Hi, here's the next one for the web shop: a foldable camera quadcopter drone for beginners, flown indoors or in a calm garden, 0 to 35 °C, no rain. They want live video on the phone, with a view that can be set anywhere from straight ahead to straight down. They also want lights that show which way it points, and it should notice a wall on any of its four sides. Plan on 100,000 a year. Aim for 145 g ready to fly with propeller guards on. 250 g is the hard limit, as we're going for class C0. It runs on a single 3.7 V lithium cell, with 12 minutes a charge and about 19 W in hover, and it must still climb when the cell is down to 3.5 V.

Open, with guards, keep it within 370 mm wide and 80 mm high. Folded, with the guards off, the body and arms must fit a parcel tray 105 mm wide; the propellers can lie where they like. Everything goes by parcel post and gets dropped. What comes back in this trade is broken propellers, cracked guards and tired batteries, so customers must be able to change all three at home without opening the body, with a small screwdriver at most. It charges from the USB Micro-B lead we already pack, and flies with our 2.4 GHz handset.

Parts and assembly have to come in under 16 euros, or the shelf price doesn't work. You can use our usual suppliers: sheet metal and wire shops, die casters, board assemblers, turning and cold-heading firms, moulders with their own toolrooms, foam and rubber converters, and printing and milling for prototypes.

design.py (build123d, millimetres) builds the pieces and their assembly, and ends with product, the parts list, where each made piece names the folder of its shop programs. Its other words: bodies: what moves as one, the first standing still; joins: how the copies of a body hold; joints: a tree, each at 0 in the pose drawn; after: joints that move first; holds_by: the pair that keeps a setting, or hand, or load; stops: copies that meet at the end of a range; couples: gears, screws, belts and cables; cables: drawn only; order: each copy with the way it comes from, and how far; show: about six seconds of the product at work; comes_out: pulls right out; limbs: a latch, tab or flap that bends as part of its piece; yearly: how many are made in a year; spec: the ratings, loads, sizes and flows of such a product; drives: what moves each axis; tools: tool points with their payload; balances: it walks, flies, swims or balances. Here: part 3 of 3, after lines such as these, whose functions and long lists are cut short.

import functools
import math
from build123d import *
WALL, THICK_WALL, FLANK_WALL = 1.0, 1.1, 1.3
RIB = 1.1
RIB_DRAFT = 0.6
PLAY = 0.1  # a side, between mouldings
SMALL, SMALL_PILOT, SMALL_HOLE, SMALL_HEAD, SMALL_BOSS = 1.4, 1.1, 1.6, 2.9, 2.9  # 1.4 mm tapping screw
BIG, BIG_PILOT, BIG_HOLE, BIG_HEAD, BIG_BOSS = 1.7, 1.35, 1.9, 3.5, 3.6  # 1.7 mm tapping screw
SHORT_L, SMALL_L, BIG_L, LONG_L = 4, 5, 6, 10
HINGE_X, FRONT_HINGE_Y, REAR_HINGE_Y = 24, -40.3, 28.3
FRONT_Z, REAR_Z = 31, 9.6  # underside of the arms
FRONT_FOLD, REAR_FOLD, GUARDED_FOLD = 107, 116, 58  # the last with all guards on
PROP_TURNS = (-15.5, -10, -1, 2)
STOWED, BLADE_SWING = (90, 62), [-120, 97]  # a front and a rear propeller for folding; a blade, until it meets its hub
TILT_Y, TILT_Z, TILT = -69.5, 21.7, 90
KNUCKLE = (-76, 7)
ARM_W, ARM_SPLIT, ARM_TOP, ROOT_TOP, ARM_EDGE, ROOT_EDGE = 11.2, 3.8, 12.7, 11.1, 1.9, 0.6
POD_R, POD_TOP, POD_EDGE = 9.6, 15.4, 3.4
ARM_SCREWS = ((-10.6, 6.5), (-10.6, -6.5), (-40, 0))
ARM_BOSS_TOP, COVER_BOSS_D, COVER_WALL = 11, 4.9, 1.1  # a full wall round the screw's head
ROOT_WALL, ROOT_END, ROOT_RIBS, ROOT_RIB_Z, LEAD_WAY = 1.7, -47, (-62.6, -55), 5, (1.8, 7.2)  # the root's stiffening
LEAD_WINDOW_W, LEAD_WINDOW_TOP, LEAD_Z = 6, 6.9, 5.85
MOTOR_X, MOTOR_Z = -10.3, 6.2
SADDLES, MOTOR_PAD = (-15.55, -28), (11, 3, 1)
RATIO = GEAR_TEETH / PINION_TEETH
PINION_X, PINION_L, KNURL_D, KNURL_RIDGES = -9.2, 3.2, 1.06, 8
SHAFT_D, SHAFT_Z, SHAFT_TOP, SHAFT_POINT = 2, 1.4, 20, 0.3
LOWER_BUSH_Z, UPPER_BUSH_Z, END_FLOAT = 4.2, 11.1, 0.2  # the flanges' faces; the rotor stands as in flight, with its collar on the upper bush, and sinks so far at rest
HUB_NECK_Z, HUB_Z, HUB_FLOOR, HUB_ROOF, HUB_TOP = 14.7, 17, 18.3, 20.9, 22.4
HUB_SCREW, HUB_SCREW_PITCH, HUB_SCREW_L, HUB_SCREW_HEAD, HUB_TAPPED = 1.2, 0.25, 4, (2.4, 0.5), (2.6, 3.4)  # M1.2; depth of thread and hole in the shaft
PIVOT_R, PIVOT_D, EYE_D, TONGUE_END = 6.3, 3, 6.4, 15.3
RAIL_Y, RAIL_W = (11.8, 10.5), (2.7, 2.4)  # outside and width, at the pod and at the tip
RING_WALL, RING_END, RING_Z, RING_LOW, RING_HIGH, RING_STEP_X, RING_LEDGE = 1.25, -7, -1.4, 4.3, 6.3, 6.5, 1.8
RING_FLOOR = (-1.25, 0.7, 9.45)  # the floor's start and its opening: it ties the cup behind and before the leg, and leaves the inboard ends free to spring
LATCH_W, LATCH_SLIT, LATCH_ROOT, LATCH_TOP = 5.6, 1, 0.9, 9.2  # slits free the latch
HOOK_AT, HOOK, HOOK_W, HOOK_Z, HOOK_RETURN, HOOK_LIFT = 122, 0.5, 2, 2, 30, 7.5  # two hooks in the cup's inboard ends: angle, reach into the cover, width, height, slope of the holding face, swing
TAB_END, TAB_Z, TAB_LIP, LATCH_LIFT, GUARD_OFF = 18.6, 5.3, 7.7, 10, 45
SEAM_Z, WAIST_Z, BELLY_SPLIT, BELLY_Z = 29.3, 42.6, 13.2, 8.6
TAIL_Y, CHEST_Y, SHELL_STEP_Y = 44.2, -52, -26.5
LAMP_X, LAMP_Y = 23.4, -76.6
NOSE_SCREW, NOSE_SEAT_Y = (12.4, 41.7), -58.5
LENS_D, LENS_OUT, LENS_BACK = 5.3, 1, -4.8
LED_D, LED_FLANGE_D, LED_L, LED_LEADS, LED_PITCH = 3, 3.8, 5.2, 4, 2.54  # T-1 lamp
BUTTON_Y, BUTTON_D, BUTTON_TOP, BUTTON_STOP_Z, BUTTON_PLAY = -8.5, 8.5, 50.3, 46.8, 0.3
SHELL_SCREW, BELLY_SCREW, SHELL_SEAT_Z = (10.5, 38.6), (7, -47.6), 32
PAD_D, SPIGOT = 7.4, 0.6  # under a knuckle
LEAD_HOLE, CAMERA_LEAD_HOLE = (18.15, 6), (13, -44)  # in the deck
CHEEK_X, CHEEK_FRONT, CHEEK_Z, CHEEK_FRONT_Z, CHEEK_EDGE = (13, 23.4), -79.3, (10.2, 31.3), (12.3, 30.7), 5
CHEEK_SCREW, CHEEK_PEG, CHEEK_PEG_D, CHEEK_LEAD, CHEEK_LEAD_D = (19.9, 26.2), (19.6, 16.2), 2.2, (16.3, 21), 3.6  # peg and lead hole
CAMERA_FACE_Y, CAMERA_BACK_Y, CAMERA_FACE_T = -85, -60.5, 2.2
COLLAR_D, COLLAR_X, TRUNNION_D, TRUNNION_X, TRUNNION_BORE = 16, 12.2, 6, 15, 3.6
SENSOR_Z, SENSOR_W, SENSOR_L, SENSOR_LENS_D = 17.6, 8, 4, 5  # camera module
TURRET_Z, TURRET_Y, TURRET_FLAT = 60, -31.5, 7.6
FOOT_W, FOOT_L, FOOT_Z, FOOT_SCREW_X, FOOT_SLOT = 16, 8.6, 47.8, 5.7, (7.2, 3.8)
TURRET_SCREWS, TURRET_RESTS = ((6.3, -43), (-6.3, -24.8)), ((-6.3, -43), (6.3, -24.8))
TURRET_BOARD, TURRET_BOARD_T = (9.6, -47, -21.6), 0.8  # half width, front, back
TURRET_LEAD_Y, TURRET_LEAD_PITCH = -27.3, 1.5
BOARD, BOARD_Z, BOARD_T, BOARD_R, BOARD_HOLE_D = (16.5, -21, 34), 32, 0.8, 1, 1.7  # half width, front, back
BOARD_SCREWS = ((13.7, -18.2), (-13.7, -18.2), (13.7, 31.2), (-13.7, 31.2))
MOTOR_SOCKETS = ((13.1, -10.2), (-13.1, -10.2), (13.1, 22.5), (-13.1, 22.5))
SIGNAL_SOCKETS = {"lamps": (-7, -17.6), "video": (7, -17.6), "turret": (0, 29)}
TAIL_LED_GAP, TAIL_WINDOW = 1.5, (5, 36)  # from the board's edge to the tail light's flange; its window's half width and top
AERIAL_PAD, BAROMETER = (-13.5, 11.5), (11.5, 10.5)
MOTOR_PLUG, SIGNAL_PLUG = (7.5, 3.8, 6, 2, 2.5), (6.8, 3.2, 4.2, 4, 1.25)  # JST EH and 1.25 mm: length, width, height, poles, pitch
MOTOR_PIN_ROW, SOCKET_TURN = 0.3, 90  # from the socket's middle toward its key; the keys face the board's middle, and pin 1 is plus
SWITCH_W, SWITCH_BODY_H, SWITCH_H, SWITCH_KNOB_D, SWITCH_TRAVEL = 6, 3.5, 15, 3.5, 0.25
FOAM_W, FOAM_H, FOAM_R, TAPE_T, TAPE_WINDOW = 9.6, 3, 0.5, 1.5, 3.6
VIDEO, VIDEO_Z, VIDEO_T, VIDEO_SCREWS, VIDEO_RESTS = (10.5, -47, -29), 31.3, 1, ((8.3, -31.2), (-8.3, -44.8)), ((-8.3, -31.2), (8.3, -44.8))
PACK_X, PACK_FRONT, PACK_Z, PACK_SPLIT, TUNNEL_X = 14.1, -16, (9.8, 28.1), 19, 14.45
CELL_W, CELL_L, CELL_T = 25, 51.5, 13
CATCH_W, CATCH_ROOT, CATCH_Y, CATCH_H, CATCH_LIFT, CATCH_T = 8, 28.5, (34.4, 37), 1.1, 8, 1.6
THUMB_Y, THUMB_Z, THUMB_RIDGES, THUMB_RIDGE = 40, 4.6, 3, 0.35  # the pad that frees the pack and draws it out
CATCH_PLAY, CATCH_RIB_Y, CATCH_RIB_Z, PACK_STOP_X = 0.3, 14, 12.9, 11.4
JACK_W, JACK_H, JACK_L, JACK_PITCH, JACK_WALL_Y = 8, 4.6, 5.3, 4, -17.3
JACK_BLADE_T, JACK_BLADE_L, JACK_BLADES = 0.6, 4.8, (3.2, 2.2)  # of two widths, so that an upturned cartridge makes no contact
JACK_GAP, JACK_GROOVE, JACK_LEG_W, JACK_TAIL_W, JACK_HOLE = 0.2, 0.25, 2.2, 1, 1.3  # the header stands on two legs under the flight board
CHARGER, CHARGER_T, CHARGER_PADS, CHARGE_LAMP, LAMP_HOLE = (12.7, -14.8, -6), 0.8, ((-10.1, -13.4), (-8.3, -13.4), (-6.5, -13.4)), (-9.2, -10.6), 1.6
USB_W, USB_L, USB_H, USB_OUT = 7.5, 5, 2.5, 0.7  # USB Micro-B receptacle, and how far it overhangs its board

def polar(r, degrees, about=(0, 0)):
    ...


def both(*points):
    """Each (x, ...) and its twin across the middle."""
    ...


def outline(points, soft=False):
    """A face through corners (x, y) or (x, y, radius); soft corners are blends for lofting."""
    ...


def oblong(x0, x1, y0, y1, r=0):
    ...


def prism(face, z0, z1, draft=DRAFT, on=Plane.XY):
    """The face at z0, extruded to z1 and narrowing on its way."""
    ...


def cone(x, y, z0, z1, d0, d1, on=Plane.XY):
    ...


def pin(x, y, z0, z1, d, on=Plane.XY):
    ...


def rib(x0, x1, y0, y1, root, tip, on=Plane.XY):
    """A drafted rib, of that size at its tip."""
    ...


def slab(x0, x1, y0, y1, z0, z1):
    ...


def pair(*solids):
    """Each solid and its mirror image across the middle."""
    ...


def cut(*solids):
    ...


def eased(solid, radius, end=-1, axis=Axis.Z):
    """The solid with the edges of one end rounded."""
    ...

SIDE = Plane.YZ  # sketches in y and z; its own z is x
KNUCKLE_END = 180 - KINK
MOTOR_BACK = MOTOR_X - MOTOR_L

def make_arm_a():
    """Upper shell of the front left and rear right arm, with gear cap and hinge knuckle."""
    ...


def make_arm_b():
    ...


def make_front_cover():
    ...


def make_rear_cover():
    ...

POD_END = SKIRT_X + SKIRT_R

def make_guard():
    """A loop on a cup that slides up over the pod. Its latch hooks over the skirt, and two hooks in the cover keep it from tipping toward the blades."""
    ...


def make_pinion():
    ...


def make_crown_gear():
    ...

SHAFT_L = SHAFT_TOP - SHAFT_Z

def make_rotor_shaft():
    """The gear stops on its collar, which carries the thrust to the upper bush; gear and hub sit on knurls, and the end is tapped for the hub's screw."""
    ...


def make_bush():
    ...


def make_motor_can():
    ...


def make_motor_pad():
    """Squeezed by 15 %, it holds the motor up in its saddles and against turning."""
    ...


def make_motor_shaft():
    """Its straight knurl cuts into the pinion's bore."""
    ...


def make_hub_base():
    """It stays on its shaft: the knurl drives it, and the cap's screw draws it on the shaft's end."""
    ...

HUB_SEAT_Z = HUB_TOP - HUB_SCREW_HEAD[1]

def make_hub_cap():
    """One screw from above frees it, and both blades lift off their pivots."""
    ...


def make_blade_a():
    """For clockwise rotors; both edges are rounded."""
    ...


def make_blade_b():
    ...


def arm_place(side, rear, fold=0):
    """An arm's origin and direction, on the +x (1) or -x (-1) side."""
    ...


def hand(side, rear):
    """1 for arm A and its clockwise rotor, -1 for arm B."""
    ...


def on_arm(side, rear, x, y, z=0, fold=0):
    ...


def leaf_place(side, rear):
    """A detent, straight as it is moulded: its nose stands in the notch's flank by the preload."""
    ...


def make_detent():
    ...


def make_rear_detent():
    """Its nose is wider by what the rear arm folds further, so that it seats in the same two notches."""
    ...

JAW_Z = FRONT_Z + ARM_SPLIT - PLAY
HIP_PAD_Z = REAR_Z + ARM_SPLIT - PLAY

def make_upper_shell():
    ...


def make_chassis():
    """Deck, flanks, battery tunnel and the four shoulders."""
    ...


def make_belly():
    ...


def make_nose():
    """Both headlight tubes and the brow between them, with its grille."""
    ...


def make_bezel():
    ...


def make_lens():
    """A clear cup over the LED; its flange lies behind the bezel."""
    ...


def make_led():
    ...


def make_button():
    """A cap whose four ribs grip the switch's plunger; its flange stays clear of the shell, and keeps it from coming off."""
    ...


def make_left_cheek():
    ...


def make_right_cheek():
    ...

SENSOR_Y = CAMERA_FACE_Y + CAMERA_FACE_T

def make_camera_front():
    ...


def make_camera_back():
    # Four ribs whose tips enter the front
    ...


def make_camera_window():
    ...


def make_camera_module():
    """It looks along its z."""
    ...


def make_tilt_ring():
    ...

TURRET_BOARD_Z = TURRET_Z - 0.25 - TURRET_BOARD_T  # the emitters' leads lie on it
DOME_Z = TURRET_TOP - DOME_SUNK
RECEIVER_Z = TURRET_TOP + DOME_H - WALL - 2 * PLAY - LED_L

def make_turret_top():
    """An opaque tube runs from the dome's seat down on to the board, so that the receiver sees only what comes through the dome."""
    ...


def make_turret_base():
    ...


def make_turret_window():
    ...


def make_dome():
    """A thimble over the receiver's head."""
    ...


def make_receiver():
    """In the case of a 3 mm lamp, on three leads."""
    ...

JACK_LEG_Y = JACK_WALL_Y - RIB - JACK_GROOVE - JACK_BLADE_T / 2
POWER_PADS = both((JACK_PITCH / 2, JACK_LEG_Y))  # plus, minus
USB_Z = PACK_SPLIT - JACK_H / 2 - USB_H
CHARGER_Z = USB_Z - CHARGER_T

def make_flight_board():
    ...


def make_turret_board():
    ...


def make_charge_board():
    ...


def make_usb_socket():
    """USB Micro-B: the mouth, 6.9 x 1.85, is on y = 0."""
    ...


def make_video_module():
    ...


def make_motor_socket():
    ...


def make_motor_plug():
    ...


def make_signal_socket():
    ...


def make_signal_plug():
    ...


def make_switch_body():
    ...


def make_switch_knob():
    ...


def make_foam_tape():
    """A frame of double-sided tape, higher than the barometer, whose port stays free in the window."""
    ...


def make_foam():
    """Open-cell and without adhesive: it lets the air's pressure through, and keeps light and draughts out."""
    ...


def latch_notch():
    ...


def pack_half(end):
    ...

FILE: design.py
def make_battery_tray():
    """Its tongue latches in the belly. The thumb presses the pad under it up, and draws the pack back by the same pad."""
    low, half, wall = PACK_Z[0], CATCH_W / 2, PACK_X - WALL / 2
    with BuildPart() as tray:
        add(pack_half(low))
        cut(latch_notch(), *pair(slab(half, half + 1, CATCH_ROOT, TAIL_Y + 1, low - 1, low + WALL + 0.01)))
        barb = [(CATCH_Y[0], low + 0.2), (CATCH_Y[0], low), (CATCH_Y[1] - 0.5, low - CATCH_H), (CATCH_Y[1], low - CATCH_H), (CATCH_Y[1], low + 0.2)]
        back = [(CATCH_ROOT - 1, low + 0.8), (CATCH_ROOT - 1, low + CATCH_T), (THUMB_Y - 2, low + CATCH_T), (THUMB_Y, low + 0.8)]
        add([prism(outline(side), -half, half, 0, SIDE) for side in (barb, back)])
        # The hollow pad, with ridges
        pad = (-half, half, THUMB_Y, TAIL_Y - PLAY)
        add(prism(oblong(*pad), low + 0.7, THUMB_Z))
        cut(prism(oblong(*(v + s * WALL for v, s in zip(pad, (1, -1, 1, -1)))), low + WALL + 0.5, THUMB_Z + WALL, RIB_DRAFT))
        pitch = (pad[3] - pad[2] - 2 * PLAY) / THUMB_RIDGES
        for y in (THUMB_Y + PLAY + k * pitch for k in range(THUMB_RIDGES)):
            add(prism(outline([(y + 0.1, THUMB_Z), (y + 0.2, THUMB_Z - THUMB_RIDGE), (y + 0.7, THUMB_Z - THUMB_RIDGE), (y + pitch - 0.1, THUMB_Z)]), 0.5 - half, half - 0.5, 0, SIDE))
        # Ribs hold the tongue's root against turning; others seat the charge board and take the push of its plug
        ribs = [(-wall, wall, CATCH_ROOT - RIB - 0.2, CATCH_ROOT - 0.2, CATCH_RIB_Z), *((s * (half - RIB), s * half, CATCH_RIB_Y, CATCH_ROOT - 0.5, CATCH_RIB_Z) for s in (1, -1))]
        seats = ((CHARGER[1] + 1.4, CHARGER[0] - 1.7, CHARGER_Z), (CHARGER[2] - 2.5, CHARGER[0] - 1.7, CHARGER_Z), (CHARGER[2] + PLAY, CHARGER[0] - 1.3, USB_Z))
        ribs += [(s * x, s * wall, y, y + RIB, top) for y, x, top in seats for s in (1, -1)]
        add([rib(*sorted((x0, x1)), y0, y1, low + WALL / 2, top) for x0, x1, y0, y1, top in ribs])
    return tray.part


def make_battery_lid():
    roof = PACK_Z[1] - WALL / 2
    with BuildPart() as lid:
        add(pack_half(PACK_Z[1]))
        add(rib(-CATCH_W / 2 - 0.8, CATCH_W / 2 + 0.8, TAIL_Y - WALL + 0.05, TAIL_Y - 0.05, PACK_SPLIT + 0.01, PACK_Z[0] + 3.4))  # closes the tray over the latch, and ends its travel
        add(pair(rib(PACK_X - WALL - 0.2 - RIB, PACK_X - WALL - 0.2, PACK_FRONT + 1.3, PACK_FRONT + 5, roof, USB_Z)))  # locate it in the tray, and hold the charge board down
        add(pair(rib(PACK_X - WALL - 0.3 - RIB, PACK_X - 0.6, PACK_FRONT + 0.8, PACK_FRONT + 5.1, roof, PACK_SPLIT)))  # join those ribs to both walls of the corner
        add(pair(rib(JACK_W / 2 + 1.5 * PLAY, JACK_W / 2 + 1.4, PACK_FRONT + WALL + 1.1, PACK_FRONT + WALL + 5.5, roof, PACK_SPLIT - JACK_H / 2)))  # take the blades' push on the socket's flange
        cut(pin(*CHARGE_LAMP, roof - WALL, PACK_Z[1], LAMP_HOLE))
    return lid.part


CELL_FRONT = TAIL_Y - WALL - 0.4 - CELL_L
CELL_Z = PACK_Z[1] - WALL - CELL_T


def make_cell():
    with BuildPart() as cell:
        add(slab(-CELL_W / 2, CELL_W / 2, 3, CELL_L, 0, CELL_T))
        fillet(cell.edges().filter_by(Axis.Y), 2.5)
        add(slab(1 - CELL_W / 2, CELL_W / 2 - 1, 0, 3, CELL_T / 2 - 3.5, CELL_T / 2 + 2))  # the protection board under its tape
    return cell.part


def jack_blades(y0, y1, more=0):
    half = JACK_BLADE_T / 2 + more
    return [slab(x - half, x + half, y0, y1, -width / 2 - more, width / 2 + more) for x, width in zip((JACK_PITCH / 2, -JACK_PITCH / 2), JACK_BLADES)]


def make_battery_socket():
    """In the cartridge; its origin is on the cartridge's front face."""
    with BuildPart() as socket:
        add([slab(-JACK_W / 2, JACK_W / 2, 0, JACK_L, -JACK_H / 2, JACK_H / 2), slab(-JACK_W / 2 - 1, JACK_W / 2 + 1, WALL + 0.05, WALL + 1, -JACK_H / 2, JACK_H / 2)])
        cut(*jack_blades(0, JACK_BLADE_L + 0.2, 0.03))
    return socket.part


def make_battery_header():
    """Two blades in a grooved body that slides down the tunnel's end wall; their legs rise to the flight board."""
    front, back, leg = JACK_WALL_Y - PACK_FRONT + JACK_GROOVE, JACK_WALL_Y - PACK_FRONT - RIB - JACK_GROOVE, JACK_LEG_Y - PACK_FRONT
    with BuildPart() as header:
        add([slab(-JACK_W / 2 - 1, JACK_W / 2 + 1, y0, y1, -JACK_H / 2, JACK_H / 2) for y0, y1 in ((front, -JACK_GAP), (back - 1, back))])
        add([slab(-JACK_W / 2, JACK_W / 2, back, front, -JACK_H / 2, JACK_H / 2), *jack_blades(back, JACK_BLADE_L)])
        for x, _ in POWER_PADS:
            add([slab(x - w / 2, x + w / 2, leg - JACK_BLADE_T / 2, leg + JACK_BLADE_T / 2, 0, top - PACK_SPLIT) for w, top in ((JACK_LEG_W, BOARD_Z), (JACK_TAIL_W, BOARD_Z + BOARD_T + 1))])
    return header.part


def tapping_screw(d, length):
    head = 1.9 * d
    with BuildPart() as screw:
        add([eased(pin(0, 0, 0, 0.83 * d, head), 0.35 * d), pin(0, 0, 0, 0.8 * d - length, d), cone(0, 0, 0.8 * d - length, -length, d, 0.2 * d)])
        cut(*[Rot(0, 0, turn) * slab(-0.5 * d, 0.5 * d, -0.12 * d, 0.12 * d, 0.35 * d, d) for turn in (0, 90)])
    return screw.part


def make_short_screw():
    return tapping_screw(SMALL, SHORT_L)


def make_small_screw():
    return tapping_screw(SMALL, SMALL_L)


def make_body_screw():
    return tapping_screw(BIG, BIG_L)


def make_hinge_screw():
    return tapping_screw(BIG, LONG_L)


def make_hub_screw():
    head, high = HUB_SCREW_HEAD
    with BuildPart() as screw:
        add([eased(pin(0, 0, 0, high, head), 0.2), pin(0, 0, -HUB_SCREW_L, 0, HUB_SCREW)])
        cut(*[Rot(0, 0, turn) * slab(-0.7, 0.7, -0.15, 0.15, 0.1, high) for turn in (0, 90)])
    return screw.part


# ---- Places
ARMS = {"front left": (1, False), "rear right": (-1, True), "front right": (-1, False), "rear left": (1, True)}  # side, rear; two of hand A, then two of B
ARM_AT = [arm_place(*arm) for arm in ARMS.values()]
PROP_AT = [at * Rot(0, 0, turn) for at, turn in zip(ARM_AT, PROP_TURNS)]
STOW = {f"{name} rotor": STOWED[arm[1]] + hand(*arm) * turn for (name, arm), turn in zip(ARMS.items(), PROP_TURNS)}
BLADE_AT = [at * Rot(0, 0, turn) * Pos(0, PIVOT_R) for at in PROP_AT for turn in (0, 180)]
MOTOR_AT = [at * Pos(MOTOR_X, 0, MOTOR_Z) * Rot(0, 90, 0) for at in ARM_AT]
UP, AHEAD, ASTERN = Rot(180, 0, 0), Rot(90, 0, 0), Rot(-90, 0, 0)  # a screw that goes up; a z axis that points to the nose, to the tail
LAMP_AT = [Pos(x, LAMP_Y, WAIST_Z) * AHEAD for x in (LAMP_X, -LAMP_X)]
LAMP_LED_AT = [at * Pos(0, 0, LENS_BACK - 1) for at in LAMP_AT]
EMITTER_GAP = 0.15  # between a flange and the board's edge
EMITTER_AT = [Pos(x, y, TURRET_Z) * Rot(0, 0, turn) * AHEAD for x, y, turn in
              ((0, TURRET_BOARD[1] - EMITTER_GAP, 0), (TURRET_BOARD[0] + EMITTER_GAP, TURRET_Y, 90), (0, TURRET_BOARD[2] + EMITTER_GAP, 180), (-TURRET_BOARD[0] - EMITTER_GAP, TURRET_Y, -90))]
BOARD_TOP = BOARD_Z + BOARD_T
SOCKET_OF = dict(zip(("front left", "front right", "rear left", "rear right"), MOTOR_SOCKETS))
MOTOR_SOCKET_AT = [Pos(*SOCKET_OF[name], BOARD_TOP) * Rot(0, 0, SOCKET_TURN * side) for name, (side, _) in ARMS.items()]
SIGNAL_SOCKET_AT = [Pos(x, y, BOARD_TOP) for x, y in SIGNAL_SOCKETS.values()]
SMALL_SCREWS = {"arm": [at * Pos(x, y, ARM_SPLIT - WALL) * UP for at in ARM_AT for x, y in ARM_SCREWS],
                "nose": [Pos(x, NOSE_SEAT_Y + WALL + 0.03, z) * ASTERN for x, z in both(NOSE_SCREW)],
                "turret": [Pos(x, y, TURRET_BOARD_Z - WALL) * UP for x, y in TURRET_SCREWS],
                "foot": [Pos(x, y, FOOT_Z - WALL) * UP for x, y in both((FOOT_SCREW_X, TURRET_Y))]}
SHORT_SCREWS = {"board": [Pos(x, y, BOARD_TOP) for x, y in BOARD_SCREWS],
                "video": [Pos(x, y, VIDEO_Z + VIDEO_T) for x, y in VIDEO_SCREWS]}
BIG_SCREWS = {"cheek": [Pos(x, CHEST_Y - WALL, z) * AHEAD for x, z in both(CHEEK_SCREW)],
              "shell": [Pos(x, y, SHELL_SEAT_Z - WALL) * UP for x, y in both(SHELL_SCREW)],
              "belly": [Pos(x, y, z - WALL) * UP for x, y, z in both((HINGE_X, REAR_HINGE_Y, HIP_PAD_Z - SPIGOT), (*BELLY_SCREW, BELLY_SPLIT))]}
SCREWS = {"Short screw": SHORT_SCREWS, "Small screw": SMALL_SCREWS, "Body screw": BIG_SCREWS}

if __name__ == "__main__":
    arm_a, arm_b, front_cover, rear_cover, guard = make_arm_a(), make_arm_b(), make_front_cover(), make_rear_cover(), make_guard()
    can, motor_shaft, pinion, gear, shaft, bush = make_motor_can(), make_motor_shaft(), make_pinion(), make_crown_gear(), make_rotor_shaft(), make_bush()
    hub_base, hub_cap, blade_a, blade_b = make_hub_base(), make_hub_cap(), make_blade_a(), make_blade_b()
    bezel, lens, led, tilt_ring, motor_pad, detent, rear_detent = make_bezel(), make_lens(), make_led(), make_tilt_ring(), make_motor_pad(), make_detent(), make_rear_detent()
    motor_socket, motor_plug, signal_socket, signal_plug = make_motor_socket(), make_motor_plug(), make_signal_socket(), make_signal_plug()
    short_screw, small_screw, body_screw, hinge_screw, hub_screw = make_short_screw(), make_small_screw(), make_body_screw(), make_hinge_screw(), make_hub_screw()
    assembly = Compound(children=[
        Location() * make_chassis(),  # Chassis-1
        Location() * make_upper_shell(),  # Upper shell-1
        Location() * make_belly(),  # Belly cover-1
        Location() * make_nose(),  # Nose-1
        *[at * bezel for at in LAMP_AT],  # Bezel
        *[at * lens for at in LAMP_AT],  # Lamp lens
        *[at * led for at in LAMP_LED_AT],  # White LED
        Pos(0, BUTTON_Y) * make_button(),  # Power button-1
        *[leaf_place(side, False) * detent for side in (1, -1)],  # Detent spring
        *[leaf_place(side, True) * rear_detent for side in (-1, 1)],  # Rear detent spring
        *[at * arm_a for at in ARM_AT[:2]],  # Arm A
        *[at * arm_b for at in ARM_AT[2:]],  # Arm B
        *[at * front_cover for at in ARM_AT[::2]],  # Front arm cover
        *[at * rear_cover for at in ARM_AT[1::2]],  # Rear arm cover
        *[at * guard for at in ARM_AT],  # Guard
        *[at * can for at in MOTOR_AT[:2]],  # Motor
        *[at * can for at in MOTOR_AT[2:]],  # Reverse motor
        *[at * motor_shaft for at in MOTOR_AT[:2]],  # Motor shaft
        *[at * motor_shaft for at in MOTOR_AT[2:]],  # Reverse motor shaft
        *[at * Pos(sum(SADDLES) / 2, 0, COVER_WALL) * motor_pad for at in ARM_AT],  # Motor pad
        *[at * Pos(0, 0, PINION_X - MOTOR_X) * pinion for at in MOTOR_AT],  # Pinion
        *[at * gear for at in ARM_AT],  # Crown gear
        *[at * Pos(0, 0, SHAFT_Z) * shaft for at in ARM_AT],  # Rotor shaft
        *[at * place * bush for at in ARM_AT for place in (Pos(0, 0, UPPER_BUSH_Z), Pos(0, 0, LOWER_BUSH_Z) * UP)],  # Bush
        *[at * hub_base for at in PROP_AT],  # Hub base
        *[at * hub_cap for at in PROP_AT],  # Hub cap
        *[at * Pos(0, 0, HUB_SEAT_Z) * hub_screw for at in PROP_AT],  # Hub screw
        *[at * blade_a for at in BLADE_AT[:4]],  # Blade A
        *[at * blade_b for at in BLADE_AT[4:]],  # Blade B
        Location() * make_left_cheek(),  # Left cheek-1
        Location() * make_right_cheek(),  # Right cheek-1
        Location() * make_camera_front(),  # Camera front-1
        Location() * make_camera_back(),  # Camera back-1
        Location() * make_camera_window(),  # Camera window-1
        Pos(0, SENSOR_Y, SENSOR_Z) * AHEAD * make_camera_module(),  # Camera module-1
        *[Pos(s * (COLLAR_X + CHEEK_X[0]) / 2, TILT_Y, TILT_Z) * Rot(0, 90, 0) * tilt_ring for s in (1, -1)],  # Friction O-ring
        Location() * make_turret_base(),  # Turret base-1
        Location() * make_turret_top(),  # Turret top-1
        Location() * make_turret_window(),  # Turret window-1
        Pos(0, TURRET_Y, DOME_Z) * make_dome(),  # Receiver dome-1
        Pos(0, TURRET_Y, RECEIVER_Z) * make_receiver(),  # Infrared receiver-1
        Pos(0, 0, TURRET_BOARD_Z) * make_turret_board(),  # Turret board-1
        *[at * led for at in EMITTER_AT],  # Infrared LED
        Pos(0, 0, BOARD_Z) * make_flight_board(),  # Flight board-1
        Pos(0, BOARD[2] + TAIL_LED_GAP, BOARD_TOP + 0.25) * ASTERN * led,  # Tail LED-1
        Pos(*BAROMETER, BOARD_TOP) * make_foam_tape(),  # Barometer tape-1
        Pos(*BAROMETER, BOARD_TOP + TAPE_T) * make_foam(),  # Barometer foam-1
        Pos(0, BUTTON_Y, BOARD_TOP) * make_switch_body(),  # Power switch-1
        Pos(0, BUTTON_Y, BOARD_TOP) * make_switch_knob(),  # Switch plunger-1
        *[at * motor_socket for at in MOTOR_SOCKET_AT],  # Motor socket
        *[at * motor_plug for at in MOTOR_SOCKET_AT],  # Motor plug
        *[at * signal_socket for at in SIGNAL_SOCKET_AT],  # Signal socket
        *[at * signal_plug for at in SIGNAL_SOCKET_AT],  # Signal plug
        Pos(0, 0, VIDEO_Z) * make_video_module(),  # Video module-1
        Pos(0, PACK_FRONT, PACK_SPLIT) * make_battery_header(),  # Battery header-1
        Location() * make_battery_tray(),  # Battery tray-1
        Location() * make_battery_lid(),  # Battery lid-1
        Pos(0, CELL_FRONT, CELL_Z) * make_cell(),  # Cell-1
        Pos(0, PACK_FRONT, PACK_SPLIT) * make_battery_socket(),  # Battery socket-1
        Pos(0, 0, CHARGER_Z) * make_charge_board(),  # Charge board-1
        Pos(0, CHARGER[1] - USB_OUT, USB_Z) * make_usb_socket(),  # USB socket-1
        *[at * short_screw for group in SHORT_SCREWS.values() for at in group],  # Short screw
        *[at * small_screw for group in SMALL_SCREWS.values() for at in group],  # Small screw
        *[at * body_screw for group in BIG_SCREWS.values() for at in group],  # Body screw
        *[Pos(x, y, JAW_Z - WALL) * UP * hinge_screw for x, y in both((HINGE_X, FRONT_HINGE_Y))],  # Hinge screw
    ])


# ---- The product
X, Y, Z = [1, 0, 0], [0, 1, 0], [0, 0, 1]
NX, NY, NZ = [-1, 0, 0], [0, -1, 0], [0, 0, -1]
GREY, BLACK = "#3c3c3e plastic", "#1e1e20 plastic"


def made(folder, material="ABS", finish=GREY, **more):
    return {"folder": folder, "material": material, "finish": finish, **more}


def bought(name, material, finish, grams):
    return {"bought": name, "material": material, "finish": finish, "grams": grams}


def hub_thread(male, start, length):
    return {"male": male, "d": HUB_SCREW, "pitch": HUB_SCREW_PITCH, "from": [0, 0, start], "to": [0, 0, start - length]}


def copies(name, count):
    return [f"{name}-{k + 1}" for k in range(count)]


def screws(use):
    """The copies of the screws that have that use."""
    for name, groups in SCREWS.items():
        if use in groups:
            uses = [key for key, group in groups.items() for _ in group]
            return [copy for copy, key in zip(copies(name, len(uses)), uses) if key == use]


def unlatched(arm):
    """The thumb opens a guard's latch, and its hooks ride out as it is pulled."""
    return {f"{arm} guard latch": LATCH_LIFT, **{f"{arm} guard hook {h}": HOOK_LIFT for h in (1, 2)}}


def put(what, way=None, travel=20):
    return {"put": [what] if isinstance(what, str) else what, **({"from": way, "travel": travel} if way else {})}


def group(name, *steps):
    return {"group": name, "steps": list(steps)}


def spot(place, x=0, y=0, z=0):
    return list((place * Pos(x, y, z)).position)


def cable(d, finish, *stretches):
    """A lead through (body, point, point, ...) for each body that it passes."""
    stops = [(body, Vector(*p)) for body, *points in stretches for p in points]
    at = [p for _, p in stops]
    legs = [(b - a).normalized() for a, b in zip(at, at[1:])]
    ways = [legs[0], *((a + b).normalized() for a, b in zip(legs, legs[1:])), legs[-1]]
    return {"d": d, "finish": finish, "through": [[body, list(p), list(way)] for (body, p), way in zip(stops, ways)]}


def motor_lead(k, s):
    """From the motor's cap along the arm's outer flank and out of the knuckle, then in a loop to its plug: folding winds 12 mm of the loop on the knuckle.
    The plus lead (s = 1), red or white, ends on pin 1."""
    name, (side, rear) = list(ARMS.items())[k]
    apart = 0.43 * s
    high, way = LEAD_Z + apart, -(LEAD_WAY[0] + ARM_W / 2 - ROOT_WALL) / 2
    in_arm = [(MOTOR_BACK + 0.3, 1.7 * s, MOTOR_Z), (MOTOR_BACK - 2, 1.8 * s, MOTOR_Z), (ARM_SCREWS[2][0], 2.8 * s, MOTOR_Z), (ROOT_END, way / 2 + 1.5 * s, high), *[(x, way, high) for x in ROOT_RIBS[::-1]],
              *[(*polar(r, KNUCKLE_END + turn, KNUCKLE), high) for r, turn in ((9, 161.5), (5.1, 139), (4.02, 90), (4.02, 55), (4.2, 33), (5.6, 19))]]
    x, pole, _ = spot(MOTOR_SOCKET_AT[k], -s * MOTOR_PLUG[4] / 2, MOTOR_PIN_ROW)
    top, z = BOARD_TOP + MOTOR_PLUG[2] + 1, (REAR_Z if rear else FRONT_Z) + LEAD_Z
    if rear:
        up = LEAD_HOLE[0] + apart
        in_body = [(19.3, 20, z + apart), (up + 1, 12, z + apart), (up, 3, z), (up, -1.5, z + 4), (up, 1, z + 8.3), (up, LEAD_HOLE[1] - 1, z + 11), (up, LEAD_HOLE[1] + 0.5, BOARD_Z),
                   (up - 1.2, 9, top - 0.6), (abs(x) + 0.2, pole - 5.5, top + 2.8), (abs(x), pole - 1.4, top + 2.4)]
    else:
        loop = ((17.6, -34.2, 0), (14, -33.7, 0.1), (10.8, -36, 0.4), (6.8, -37.8, 0.9), (3.6, -34.8, 1.4), (5.3, -30.6, 1.9), (10, -27, 2.7))
        in_body = [*((px, py, z + rise + apart) for px, py, rise in loop), (abs(x) + apart, pole - 8, top + 2.5), (abs(x), pole - 3.5, top + 4), (abs(x), pole - 0.5, top + 2.2)]
    colour = (("red", "blue"), ("white", "black"))[k // 2][s < 0]
    return cable(0.8, f"{colour} plastic", (f"{name} arm", *(on_arm(side, rear, *p) for p in in_arm)), ("frame", *((side * p[0], *p[1:]) for p in (*in_body, (abs(x), pole, top - 0.3)))))


def lamp_lead(k, s):
    side, (x, y) = (1, -1)[k], SIGNAL_SOCKETS["lamps"]
    top, pole = BOARD_TOP + SIGNAL_PLUG[2] + 1, x + (side + s / 2) * SIGNAL_PLUG[4]
    start = spot(LAMP_LED_AT[k], s * LED_PITCH / 2, 0, 0.3 - LED_LEADS)
    return cable(0.6, "red plastic" if s > 0 else "black plastic",
                 ("frame", start, (start[0], start[1] + 3, WAIST_Z), (side * 19.5 + 0.6 * s, -57.5, WAIST_Z + 0.5), (side * 12 + 0.5 * s, -52, WAIST_Z + 0.5), (side * 8 + 0.5 * s, -40, WAIST_Z),
                  (pole, y - 6, top + 3.5), (pole, y - 1, top + 2.5), (pole, y, top - 0.3)))


def signal_leads(core):
    """One of four cores, counted from the middle, to the video module and to the turret."""
    (vx, vy), (tx, ty) = SIGNAL_SOCKETS["video"], SIGNAL_SOCKETS["turret"]
    top, deck, pole, x = BOARD_TOP + SIGNAL_PLUG[2] + 1, VIDEO_Z + VIDEO_T, core * SIGNAL_PLUG[4], 0.7 * core
    colour = ("red", "black", "white", "yellow")[round(core + 1.5)] + " plastic"
    video = [(vx + pole, vy, top - 0.3), (vx + pole, vy - 1, top + 2.5), (4 + pole, vy - 7, top + 4), (pole, VIDEO[2] - 1, top), (pole, VIDEO[2] - 1.8, deck - 0.2)]
    turret = [(core * TURRET_LEAD_PITCH, TURRET_LEAD_Y, TURRET_BOARD_Z + 0.2), (pole, TURRET_LEAD_Y - 1, TURRET_BOARD_Z - 2.4), (x, TURRET_Y + 0.3, FOOT_Z + 3.5), (x, TURRET_Y, FOOT_Z),
              (x, TURRET_Y + 3.5, FOOT_Z - 3.2), (4 + x, -18, FOOT_Z - 2.5), (7.5 + x, BUTTON_Y, FOOT_Z - 4), (4 + x, ty - 14, top + 4.5), (tx + pole, ty - 4, top + 5),
              (tx + pole, ty - 0.4, top + 2), (tx + pole, ty, top - 0.3)]
    return [cable(0.6, colour, ("frame", *way)) for way in (video, turret)]


def camera_lead(s):
    """Two fine coaxial leads, for supply and picture, that twist in the hollow trunnion; their 2 mm plugs pass its bore."""
    (cx, cy), (hx, hz), deck, back, dz = CAMERA_LEAD_HOLE, CHEEK_LEAD, VIDEO_Z + VIDEO_T, SENSOR_Y + SENSOR_L, 0.4 * s
    inside = [(0, back - 0.2, SENSOR_Z + dz), (0.5, back + 3, SENSOR_Z + 0.5 + dz), (5, TILT_Y - 0.8, TILT_Z - 0.5 + dz), (COLLAR_X - 2, TILT_Y, TILT_Z + dz), (TRUNNION_X - 1, TILT_Y, TILT_Z + dz)]
    outside = [(TRUNNION_X + 0.8, TILT_Y + 0.2, TILT_Z + dz), (TRUNNION_X + 3.2, TILT_Y + 4, TILT_Z - 0.5 + dz), (hx, CHEST_Y - 4, hz + dz), (hx, CHEST_Y + 1.5, hz + dz),
               (cx + 1, cy - 1.5 - dz, hz + 3.5), (cx, cy - 1 - dz, SEAM_Z), (cx - 0.5, cy + 1.5, deck + 0.5 + dz), (VIDEO[0] - 1.2, cy + 5, deck + 1 + dz)]
    return cable(0.7, "black plastic", ("camera", *inside), ("frame", *outside))


def aerials():
    (x, y), deck = AERIAL_PAD, VIDEO_Z + VIDEO_T
    ways = ([(x, y, BOARD_TOP - 0.2), (x, y - 0.3, BOARD_TOP + 3), (-9, 9, BOARD_TOP + 9), (-8, -6, BOARD_TOP + 10), (-8, -12, BOARD_TOP + 10)],
            [(-8.5, -38, deck - 0.2), (-8.5, -38.3, deck + 2), (-5, -43, deck + 6), (5, -46, deck + 6.5)])
    return [cable(0.8, "grey plastic", ("frame", *way)) for way in ways]


def cell_leads():
    """From the cell's protection board: two short heavy ones to the blade socket, and plus, minus and thermistor to the charge board."""
    start, bend = CELL_FRONT + 0.2, CELL_FRONT - CHARGER_PADS[0][1]
    heavy = [cable(1.4, f"{colour} plastic", ("battery", (x, start, PACK_SPLIT), (x, PACK_FRONT + JACK_L - 0.2, PACK_SPLIT))) for (x, _), colour in zip(POWER_PADS, ("red", "black"))]
    ways = [[(x, start, USB_Z + bend + 1), *((x, *polar(bend, turn, (CELL_FRONT, USB_Z + 1))) for turn in (100, 140, 180)), (x, y, USB_Z - 0.2)] for x, y in CHARGER_PADS]
    return [*heavy, *(cable(0.7, f"{colour} plastic", ("battery", *way)) for way, colour in zip(ways, ("red", "black", "white")))]


# Ordered in pairs, with leads of 155 mm and the plus lead on pin 1 of the plug; the sense is as seen on the shaft's end
MOTOR = "coreless motor 8.5 x 20, knurled shaft 1, 3.7 V, 46000 rpm, clockwise, red and blue leads"
REVERSE_MOTOR = "coreless motor 8.5 x 20, knurled shaft 1, 3.7 V, 46000 rpm, anticlockwise, white and black leads"
SWITCH = "tactile switch 6 x 6 x 15, surface mount, 1.6 N"
# A rotor hovers at 7,200 rpm on 3.3 mN m and 1.6 A, lifting 41 g. With 0.4 ohm in the motor, 0.085 in its leads and switch and 0.03 in the pack,
# full throttle lifts 61 g at 8,800 rpm while the cell gives 4 V or more, 55 g at 3.7 V and 50 g at 3.5 V.
ROTOR_RPM, ROTOR_RATED, ROTOR_PEAK = 8800, 0.004, 0.0049  # N m: 1.27 and 1.56 mN m at the motor (1.85 and 2.25 A), through 37:10 at 85 %
bodies, joins, joints, limbs, stops, couples, drives, limb_groups = {"frame": []}, [], [], [], [], [], [], []

for k, (name, (side, rear)) in enumerate(ARMS.items()):
    n, letter = k + 1, "AB"[k // 2]
    arm, cover = f"Arm {letter}-{k % 2 + 1}", f"{'Rear' if rear else 'Front'} arm cover-{k // 2 + 1}"
    upper, lower, blades = f"Bush-{2 * n - 1}", f"Bush-{2 * n}", [f"Blade {letter}-{2 * (k % 2) + b}" for b in (1, 2)]
    motor, spindle = (f"{('Motor', 'Reverse motor')[k // 2]}{part}-{k % 2 + 1}" for part in ("", " shaft"))
    pinion_, gear_, shaft_, base, cap, hub_screw_, guard_ = (f"{piece}-{n}" for piece in ("Pinion", "Crown gear", "Rotor shaft", "Hub base", "Hub cap", "Hub screw", "Guard"))
    arm_screws, leaf = screws("arm")[3 * k:3 * n], f"{'Rear detent' if rear else 'Detent'} spring-{k // 2 + 1}"
    outward = [a - b for a, b in zip(spot(ARM_AT[k], 1), spot(ARM_AT[k]))]
    fold, fold_axis = REAR_FOLD if rear else FRONT_FOLD, [0, 0, hand(side, rear)]
    bodies |= {f"{name} arm": [arm, cover, upper, lower, motor, f"Motor pad-{n}", *arm_screws], f"{name} guard": [guard_], f"{name} rotor": [shaft_, gear_, base, cap, hub_screw_], f"{name} motor": [spindle, pinion_],
               **{f"{name} blade {b + 1}": [blade] for b, blade in enumerate(blades)}}
    joins += [[upper, arm, "press"], [lower, cover, "press"], [cover, arm, "press"], [motor, arm, "press"], [gear_, shaft_, "press"], [base, shaft_, "press"], [pinion_, spindle, "press"],
              [leaf, "Chassis-1", "press"],
              [f"Motor pad-{n}", cover, "glue"]]  # the pad is self-adhesive
    # To fold, the rear guard comes off, the propellers are laid along their arms, the outer rear blade swings aside, and the rear arm goes first
    behind = name.replace("front", "rear")
    first = {**unlatched(behind), f"{behind} guard": GUARD_OFF, **{f"{each} rotor": STOW[f"{each} rotor"] for each in (behind, name)},
             f"{behind} blade {2 if side > 0 else 1}": -90}
    if not rear:
        first[f"{behind} fold"] = REAR_FOLD
    joints += [{"name": f"{name} fold", "type": "hinge", "on": "frame", "moves": f"{name} arm", "at": list(on_arm(side, rear, *KNUCKLE, ROOT_TOP - 3)), "axis": fold_axis, "range": [0, fold],
                "after": first, "holds_by": [leaf, arm], "lifted": True},
               {"name": f"{name} guard", "type": "slide", "on": f"{name} arm", "moves": f"{name} guard", "at": spot(ARM_AT[k]), "axis": NZ, "range": [0, GUARD_OFF], "comes_out": True,
                "after": unlatched(name), "holds_by": [guard_, arm], "lifted": True},
               {"name": f"{name} rotor", "type": "hinge", "on": f"{name} arm", "moves": f"{name} rotor", "at": spot(ARM_AT[k], z=MOTOR_Z), "axis": [0, 0, -hand(side, rear)]},
               {"name": f"{name} motor", "type": "hinge", "on": f"{name} arm", "moves": f"{name} motor", "at": spot(MOTOR_AT[k]), "axis": outward},
               *[{"name": f"{name} blade {b + 1}", "type": "hinge", "on": f"{name} rotor", "moves": f"{name} blade {b + 1}", "at": spot(BLADE_AT[2 * k + b], z=HUB_FLOOR + 1), "axis": fold_axis,
                  "range": BLADE_SWING, "holds_by": "load"} for b in (0, 1)]]
    root = (POD_END + PLAY + RING_WALL / 2, 0, LATCH_ROOT)
    limbs += [{"name": f"{name} guard latch", "of": guard_, "box": [[POD_END - 1, -LATCH_W / 2 - 0.3, LATCH_ROOT], [TAB_END + 0.5, LATCH_W / 2 + 0.3, LATCH_TOP + 0.5]],
               "at": spot(ARM_AT[k], *root), "axis": [-outward[1], outward[0], 0], "range": [0, LATCH_LIFT]}]
    for s, hook in zip((1, -1), list(unlatched(name))[1:]):
        ys = sorted((s * ARM_W / 2, s * RAIL_Y[0]))
        limbs += [{"name": hook, "of": guard_, "box": [[RING_END - 0.5, ys[0], RING_Z - 0.5], [RING_FLOOR[0] - PLAY, ys[1], RING_LOW + 0.5]],
                   "at": spot(ARM_AT[k], RING_FLOOR[0] - PLAY, s * (POD_R + RING_WALL / 2), HOOK_Z), "axis": [0, 0, -s], "range": [0, HOOK_LIFT]}]
    stops += [*[{"joint": f"{name} fold", "at": end, "between": [arm, "Chassis-1"]} for end in (0, fold)], {"joint": f"{name} guard", "at": 0, "between": [guard_, cover]}]
    couples += [{"follows": f"{name} motor", "drive": f"{name} rotor", "ratio": -hand(side, rear) * RATIO, "between": [pinion_, gear_]}]
    drives += [{"joint": f"{name} rotor", "by": [motor, spindle], "rated": ROTOR_RATED, "peak": ROTOR_PEAK, "speed": 6 * ROTOR_RPM, "brake": False}]
    limb_groups += [group(f"{name} gear", put(shaft_), put(gear_, NZ, 25)),
                    group(f"{name} motor", put([motor, spindle]), put(pinion_, outward, 10)),
                    group(f"{name} cover", put(cover), put([lower, f"Motor pad-{n}"], Z, 10)),
                    group(f"{name} arm", put(arm), put(upper, NZ), put(f"@{name} gear", NZ, 30), put(f"@{name} motor", NZ), put(f"@{name} cover", NZ), put(arm_screws, NZ, 15),
                          put(base, Z, 15), put(blades, Z, 10), put(cap, Z, 10), put(hub_screw_, Z, 10))]

product = {
    "name": "Folding camera quadcopter",
    "yearly": 100000,
    "pieces": {
        "Chassis": made("chassis"), "Upper shell": made("upper_shell"), "Belly cover": made("belly"), "Nose": made("nose"),
        "Bezel": made("bezel"), "Lamp lens": made("lens", "PC", "clear"), "Power button": made("button"),
        "Detent spring": made("detent", "acetal (POM)", BLACK, flexible=True), "Rear detent spring": made("rear_detent", "acetal (POM)", BLACK, flexible=True),
        "Arm A": made("arm_a"), "Arm B": made("arm_b"), "Front arm cover": made("front_cover"), "Rear arm cover": made("rear_cover"), "Guard": made("guard", "PP"),
        "Pinion": made("pinion", "PA6", "white plastic"), "Crown gear": made("crown_gear", "acetal (POM)", "white plastic"),
        "Rotor shaft": made("rotor_shaft", "stainless steel 304", "steel", threads=[hub_thread(False, SHAFT_L, HUB_TAPPED[0])]), "Motor pad": made("motor_pad", "rubber EPDM", "black rubber"),
        "Hub base": made("hub_base", "PA6"), "Hub cap": made("hub_cap"), "Blade A": made("blade_a", "PP"), "Blade B": made("blade_b", "PP"),
        "Left cheek": made("left_cheek"), "Right cheek": made("right_cheek"), "Camera front": made("camera_front"), "Camera back": made("camera_back"),
        "Camera window": made("camera_window", "PC", "#6f80a0 clear plastic"),
        "Turret base": made("turret_base"), "Turret top": made("turret_top"),
        "Turret window": made("turret_window", "PC", BLACK), "Receiver dome": made("dome", "PC", BLACK),  # dyed black, clear to infrared
        "Turret board": made("turret_board", "FR4", "green"), "Flight board": made("flight_board", "FR4", "green"), "Barometer foam": made("foam", "foam", "black foam"),
        "Barometer tape": made("foam_tape", "foam", "black foam"), "Charge board": made("charge_board", "FR4", "green"), "Battery tray": made("battery_tray"), "Battery lid": made("battery_lid"),
        "Motor": bought(MOTOR, "steel, nickel plated", "nickel", 5.47), "Motor shaft": bought(MOTOR, "stainless steel", "steel", 0.18),
        "Reverse motor": bought(REVERSE_MOTOR, "steel, nickel plated", "nickel", 5.47), "Reverse motor shaft": bought(REVERSE_MOTOR, "stainless steel", "steel", 0.18),
        "Bush": bought("flanged sintered bronze bush 2 x 4 x 3, oiled", "sintered bronze", "bronze", 0.2),
        "White LED": bought("LED 3 mm white, 3 V 20 mA, wired", "epoxy", "white plastic", 0.1), "Infrared LED": bought("LED 3 mm infrared 940 nm, 1.3 V 50 mA", "epoxy", BLACK, 0.1),
        "Tail LED": bought("LED 3 mm red, diffused, 2 V 20 mA", "epoxy", "red plastic", 0.1),
        "Infrared receiver": bought("infrared receiver 38 kHz, round 3 mm head, 3 leads, 2.7 to 5.5 V", "epoxy", BLACK, 0.1),
        "USB socket": bought("USB Micro-B receptacle Molex 105017-0001, 5 V 1.8 A", "stainless steel, LCP", "steel", 0.2),
        "Camera module": bought("VGA camera module 8 x 8 with lens and lead, 2.8 V 0.1 W", "plastic", BLACK, 0.5),
        "Video module": bought("Wi-Fi video module 21 x 18, 2.4 GHz, 3.7 V 0.8 W", "FR4", "blue", 1.8),
        "Friction O-ring": {"bought": "ORING 6x1", "material": "silicone", "finish": "black rubber"},  # 50 Shore A, so that it doesn't spread the cheeks
        "Power switch": bought(SWITCH, "PA6", BLACK, 0.25), "Switch plunger": bought(SWITCH, "acetal (POM)", BLACK, 0.16),
        "Motor socket": bought("JST EH header B2B-EH-A, 2 poles, 3 A", "PA6", "white plastic", 0.12), "Motor plug": bought("JST EH plug EHR-2, 2 poles, 3 A", "PA6", "white plastic", 0.1),
        "Signal socket": bought("PicoBlade header 53047-0410, 4 poles, 1 A", "PA6", "white plastic", 0.08), "Signal plug": bought("PicoBlade plug 51021-0400, 4 poles, 1 A", "PA6", "white plastic", 0.06),
        "Battery header": bought("polarised blade connector header, right-angle, for a board, 2 poles, pitch 4, 12 A", "PA6, brass blades", BLACK, 0.6),
        "Battery socket": bought("polarised blade connector socket, 2 poles, pitch 4, 12 A", "PA6, bronze contacts", BLACK, 0.4),
        "Cell": bought("lithium polymer pouch cell 132550, 3.7 V, 1500 mAh, 25 C, with protection board, 12 A fuse and thermistor", "foil pouch, lithium polymer", "silver foil", 29),
        "Short screw": {"bought": f"TAPPING {SMALL}x{SHORT_L}", "finish": "blackened steel"}, "Small screw": {"bought": f"TAPPING {SMALL}x{SMALL_L}", "finish": "blackened steel"},
        "Body screw": {"bought": f"TAPPING {BIG}x{BIG_L}", "finish": "blackened steel"}, "Hinge screw": {"bought": f"TAPPING {BIG}x{LONG_L}", "finish": "blackened steel"},
        "Hub screw": bought(f"wafer-head screw M{HUB_SCREW}x{HUB_SCREW_L}, cross recess, with locking patch", "steel", "blackened steel", 0.05) | {"threads": [hub_thread(True, 0, HUB_SCREW_L)]},
    },
    "bodies": {**bodies, "camera": ["Camera front-1", "Camera back-1", "Camera window-1", "Camera module-1", *copies("Friction O-ring", 2)],
               "battery": ["Battery tray-1", "Battery lid-1", "Cell-1", "Battery socket-1", "Charge board-1", "USB socket-1"], "button": ["Power button-1", "Switch plunger-1"]},
    "joins": [*joins,
              *[[f"{a}-{n}", b.format(n), "glue"] for n in (1, 2) for a, b in (("Bezel", "Nose-1"), ("Lamp lens", "Bezel-{}"), ("White LED", "Lamp lens-{}"))],
              ["Camera back-1", "Camera front-1", "glue"], ["Camera window-1", "Camera front-1", "glue"], ["Camera module-1", "Camera front-1", "glue"],
              ["Power button-1", "Switch plunger-1", "press"], ["Turret window-1", "Turret base-1", "glue"], ["Receiver dome-1", "Turret top-1", "glue"],
              *[[part, "Turret board-1", "solder"] for part in (*copies("Infrared LED", 4), "Infrared receiver-1")], ["USB socket-1", "Charge board-1", "solder"],
              *[[part, "Flight board-1", "solder"] for part in ("Power switch-1", "Tail LED-1", "Battery header-1", *copies("Motor socket", 4), *copies("Signal socket", 3))],
              *[[f"{kind} plug-{n + 1}", f"{kind} socket-{n + 1}", "press"] for kind, count in (("Motor", 4), ("Signal", 3)) for n in range(count)],  # friction latches, pulled by hand
              ["Barometer tape-1", "Flight board-1", "glue"], ["Barometer foam-1", "Barometer tape-1", "glue"], ["Cell-1", "Battery lid-1", "glue"],  # all by double-sided tape
              ["Battery lid-1", "Battery tray-1", "glue"]],  # solvent cement on the flat rims
    "joints": [*joints,
               {"name": "camera tilt", "type": "hinge", "on": "frame", "moves": "camera", "at": [0, TILT_Y, TILT_Z], "axis": X, "range": [0, TILT], "holds_by": ["Friction O-ring-1", "Left cheek-1"]},
               {"name": "battery", "type": "slide", "on": "frame", "moves": "battery", "at": [0, 0, PACK_SPLIT], "axis": Y, "range": [0, TAIL_Y - PACK_FRONT + 2], "comes_out": True,
                "after": {"battery latch": CATCH_LIFT}, "holds_by": ["Battery tray-1", "Belly cover-1"]},
               {"name": "power button", "type": "slide", "on": "frame", "moves": "button", "at": [0, BUTTON_Y, BUTTON_STOP_Z], "axis": NZ, "range": [0, SWITCH_TRAVEL],
                "holds_by": ["Switch plunger-1", "Power switch-1"]}],
    "limbs": [*limbs, {"name": "battery latch", "of": "Battery tray-1", "box": [[-CATCH_W / 2 - 0.5, CATCH_ROOT, THUMB_Z - 1], [CATCH_W / 2 + 0.5, TAIL_Y + 1, PACK_Z[0] + 2]],
               "at": [0, CATCH_ROOT, PACK_Z[0] + WALL / 2], "axis": X, "range": [0, CATCH_LIFT]}],
    "stops": [*stops, *[{"joint": "camera tilt", "at": end, "between": ["Camera front-1", "Left cheek-1"]} for end in (0, TILT)],
              {"joint": "battery", "at": 0, "between": ["Battery lid-1", "Chassis-1"]},
              {"joint": "power button", "at": SWITCH_TRAVEL, "between": ["Switch plunger-1", "Power switch-1"]}],
    "couples": couples,
    "drives": drives,
    "tools": [{"on": "Camera window-1", "at": [0, CAMERA_FACE_Y, SENSOR_Z], "payload_kg": 0}],
    "balances": True,
    # Rails: VBAT, 3.7 V from the cell, 5.5 A in hover and 9.5 A at most, through the 12 A blade connector, whose header is J1 of the flight board;
    #   +3V0, 80 mA, from its regulator, for controller, radio, inertial sensor and barometer; VSW, 3.7 V and 0.3 A, from VBAT through Q6.
    # The power switch wakes the controller or puts it to sleep, which opens Q1 to Q6.
    # The cartridge is charged out of the aircraft, from 5 V on its USB socket: its own board gives 0.5 A to 4.2 V, and watches the cell's thermistor.
    # Each motor: VBAT on pin 1 of J2 to J5 (3 A), two leads through its arm, and a low-side transistor (Q1 to Q4) with flywheel diode, gate pull-down and
    #   a 10 milliohm shunt. The controller reads each shunt, holds the motor to 2.25 A, and takes that current at a low duty as a stall.
    # Headlights and tail light: VBAT, a resistor each and Q5; the headlights' four leads go to J6. Video module: VSW, 0.25 A, and a serial pair on J7; it feeds the camera 2.8 V through the left trunnion.
    # Turret (four emitters, one receiver): VSW, 60 mA, and a serial pair on J8. Each radio has a wire aerial.
    # No brakes or encoders; the handset's stop key, a stall or a lost link makes the controller drop all four gates.
    "cables": [*[motor_lead(k, s) for k in range(4) for s in (1, -1)], *[lamp_lead(k, s) for k in (0, 1) for s in (1, -1)],
               *[lead for core in (-1.5, -0.5, 0.5, 1.5) for lead in signal_leads(core)], camera_lead(1), camera_lead(-1), *aerials(), *cell_leads()],
    "order": [*limb_groups,
              *[group(f"lamp {n}", put(f"Bezel-{n}"), put(f"Lamp lens-{n}", Y, 12)) for n in (1, 2)],
              group("nose", put("Nose-1"), put("@lamp 1", NY), put("@lamp 2", NY), put(copies("White LED", 2), Y)),  # the LEDs come from behind, on their finished loom
              group("camera", put("Camera front-1"), put("Camera window-1", NY, 5), put("Camera module-1", Y, 25), put("Camera back-1", Y, 15), put("Friction O-ring-1", X, 8), put("Friction O-ring-2", NX, 8),
                    put("Left cheek-1", X, 10), put("Right cheek-1", NX, 10)),
              group("flight board", put("Flight board-1"), put(["Power switch-1", "Switch plunger-1"], Z, 10), put([*copies("Motor socket", 4), *copies("Signal socket", 3), "Tail LED-1"], Z, 10),
                    put("Battery header-1", NZ, 10), put("Barometer tape-1", Z, 10), put("Barometer foam-1", Z, 10)),
              group("turret board", put("Turret board-1"), put([*copies("Infrared LED", 4), "Infrared receiver-1"], Z, 10)),
              group("turret", put("Turret base-1"), put("Turret window-1", Z, 15), put("@turret board", Z, 15), put("Turret top-1", Z, 15), put(screws("turret"), NZ), put("Receiver dome-1", Z, 8)),
              group("upper shell", put("Upper shell-1"), put("@turret", Z, 10), put(screws("foot"), NZ, 25)),
              group("charge board", put("Charge board-1"), put("USB socket-1", Z, 10)),
              # The cell's leads are soldered to the socket and the charge board in the upturned lid, before the tray closes it
              group("battery", put("Battery lid-1"), put("Cell-1", NZ), put("Battery socket-1", NZ, 10), put("@charge board", NZ, 15), put("Battery tray-1", NZ)),
              put("Chassis-1"),
              put("@nose", NY), put(screws("nose"), Y, 8), put("@camera", NY, 35), put(screws("cheek"), NY, 35),
              put("Video module-1", Z), put(screws("video"), Z), put("@flight board", Z), put(screws("board"), Z),
              put(copies("Rear detent spring", 2), NZ, 10), put("@rear left arm", NZ, 30), put("@rear right arm", NZ, 30), put("Belly cover-1", NZ), put(screws("belly"), NZ),
              put("@front left arm", Z, 30), put("@front right arm", Z, 30), put(copies("Detent spring", 2), Z, 10),
              put([*copies("Motor plug", 4), *copies("Signal plug", 3), "Power button-1"], Z, 10),
              put("@upper shell", Z, 30), put([*screws("shell"), *copies("Hinge screw", 2)], NZ, 35),
              put(copies("Guard", 4), NZ, GUARD_OFF), put("@battery", Y, 65)],
    "show": [{"light": True, "seconds": 0.3},
             {"move": {rotor: 1080 for rotor in STOW} | {"camera tilt": 60}, "seconds": 2, "steady": True},
             {"move": {rotor: 1800 + turn for rotor, turn in STOW.items()} | {"camera tilt": 0}, "seconds": 1.5},
             *[{"move": {f"{end} left fold": angle, f"{end} right fold": angle}, "seconds": 0.7} for end in ("rear", "front") for angle in (GUARDED_FOLD, 0)]],
    "spec": {"grams": 145, "volts": 3.7, "watts": 19, "run_hours": 0.2},
}
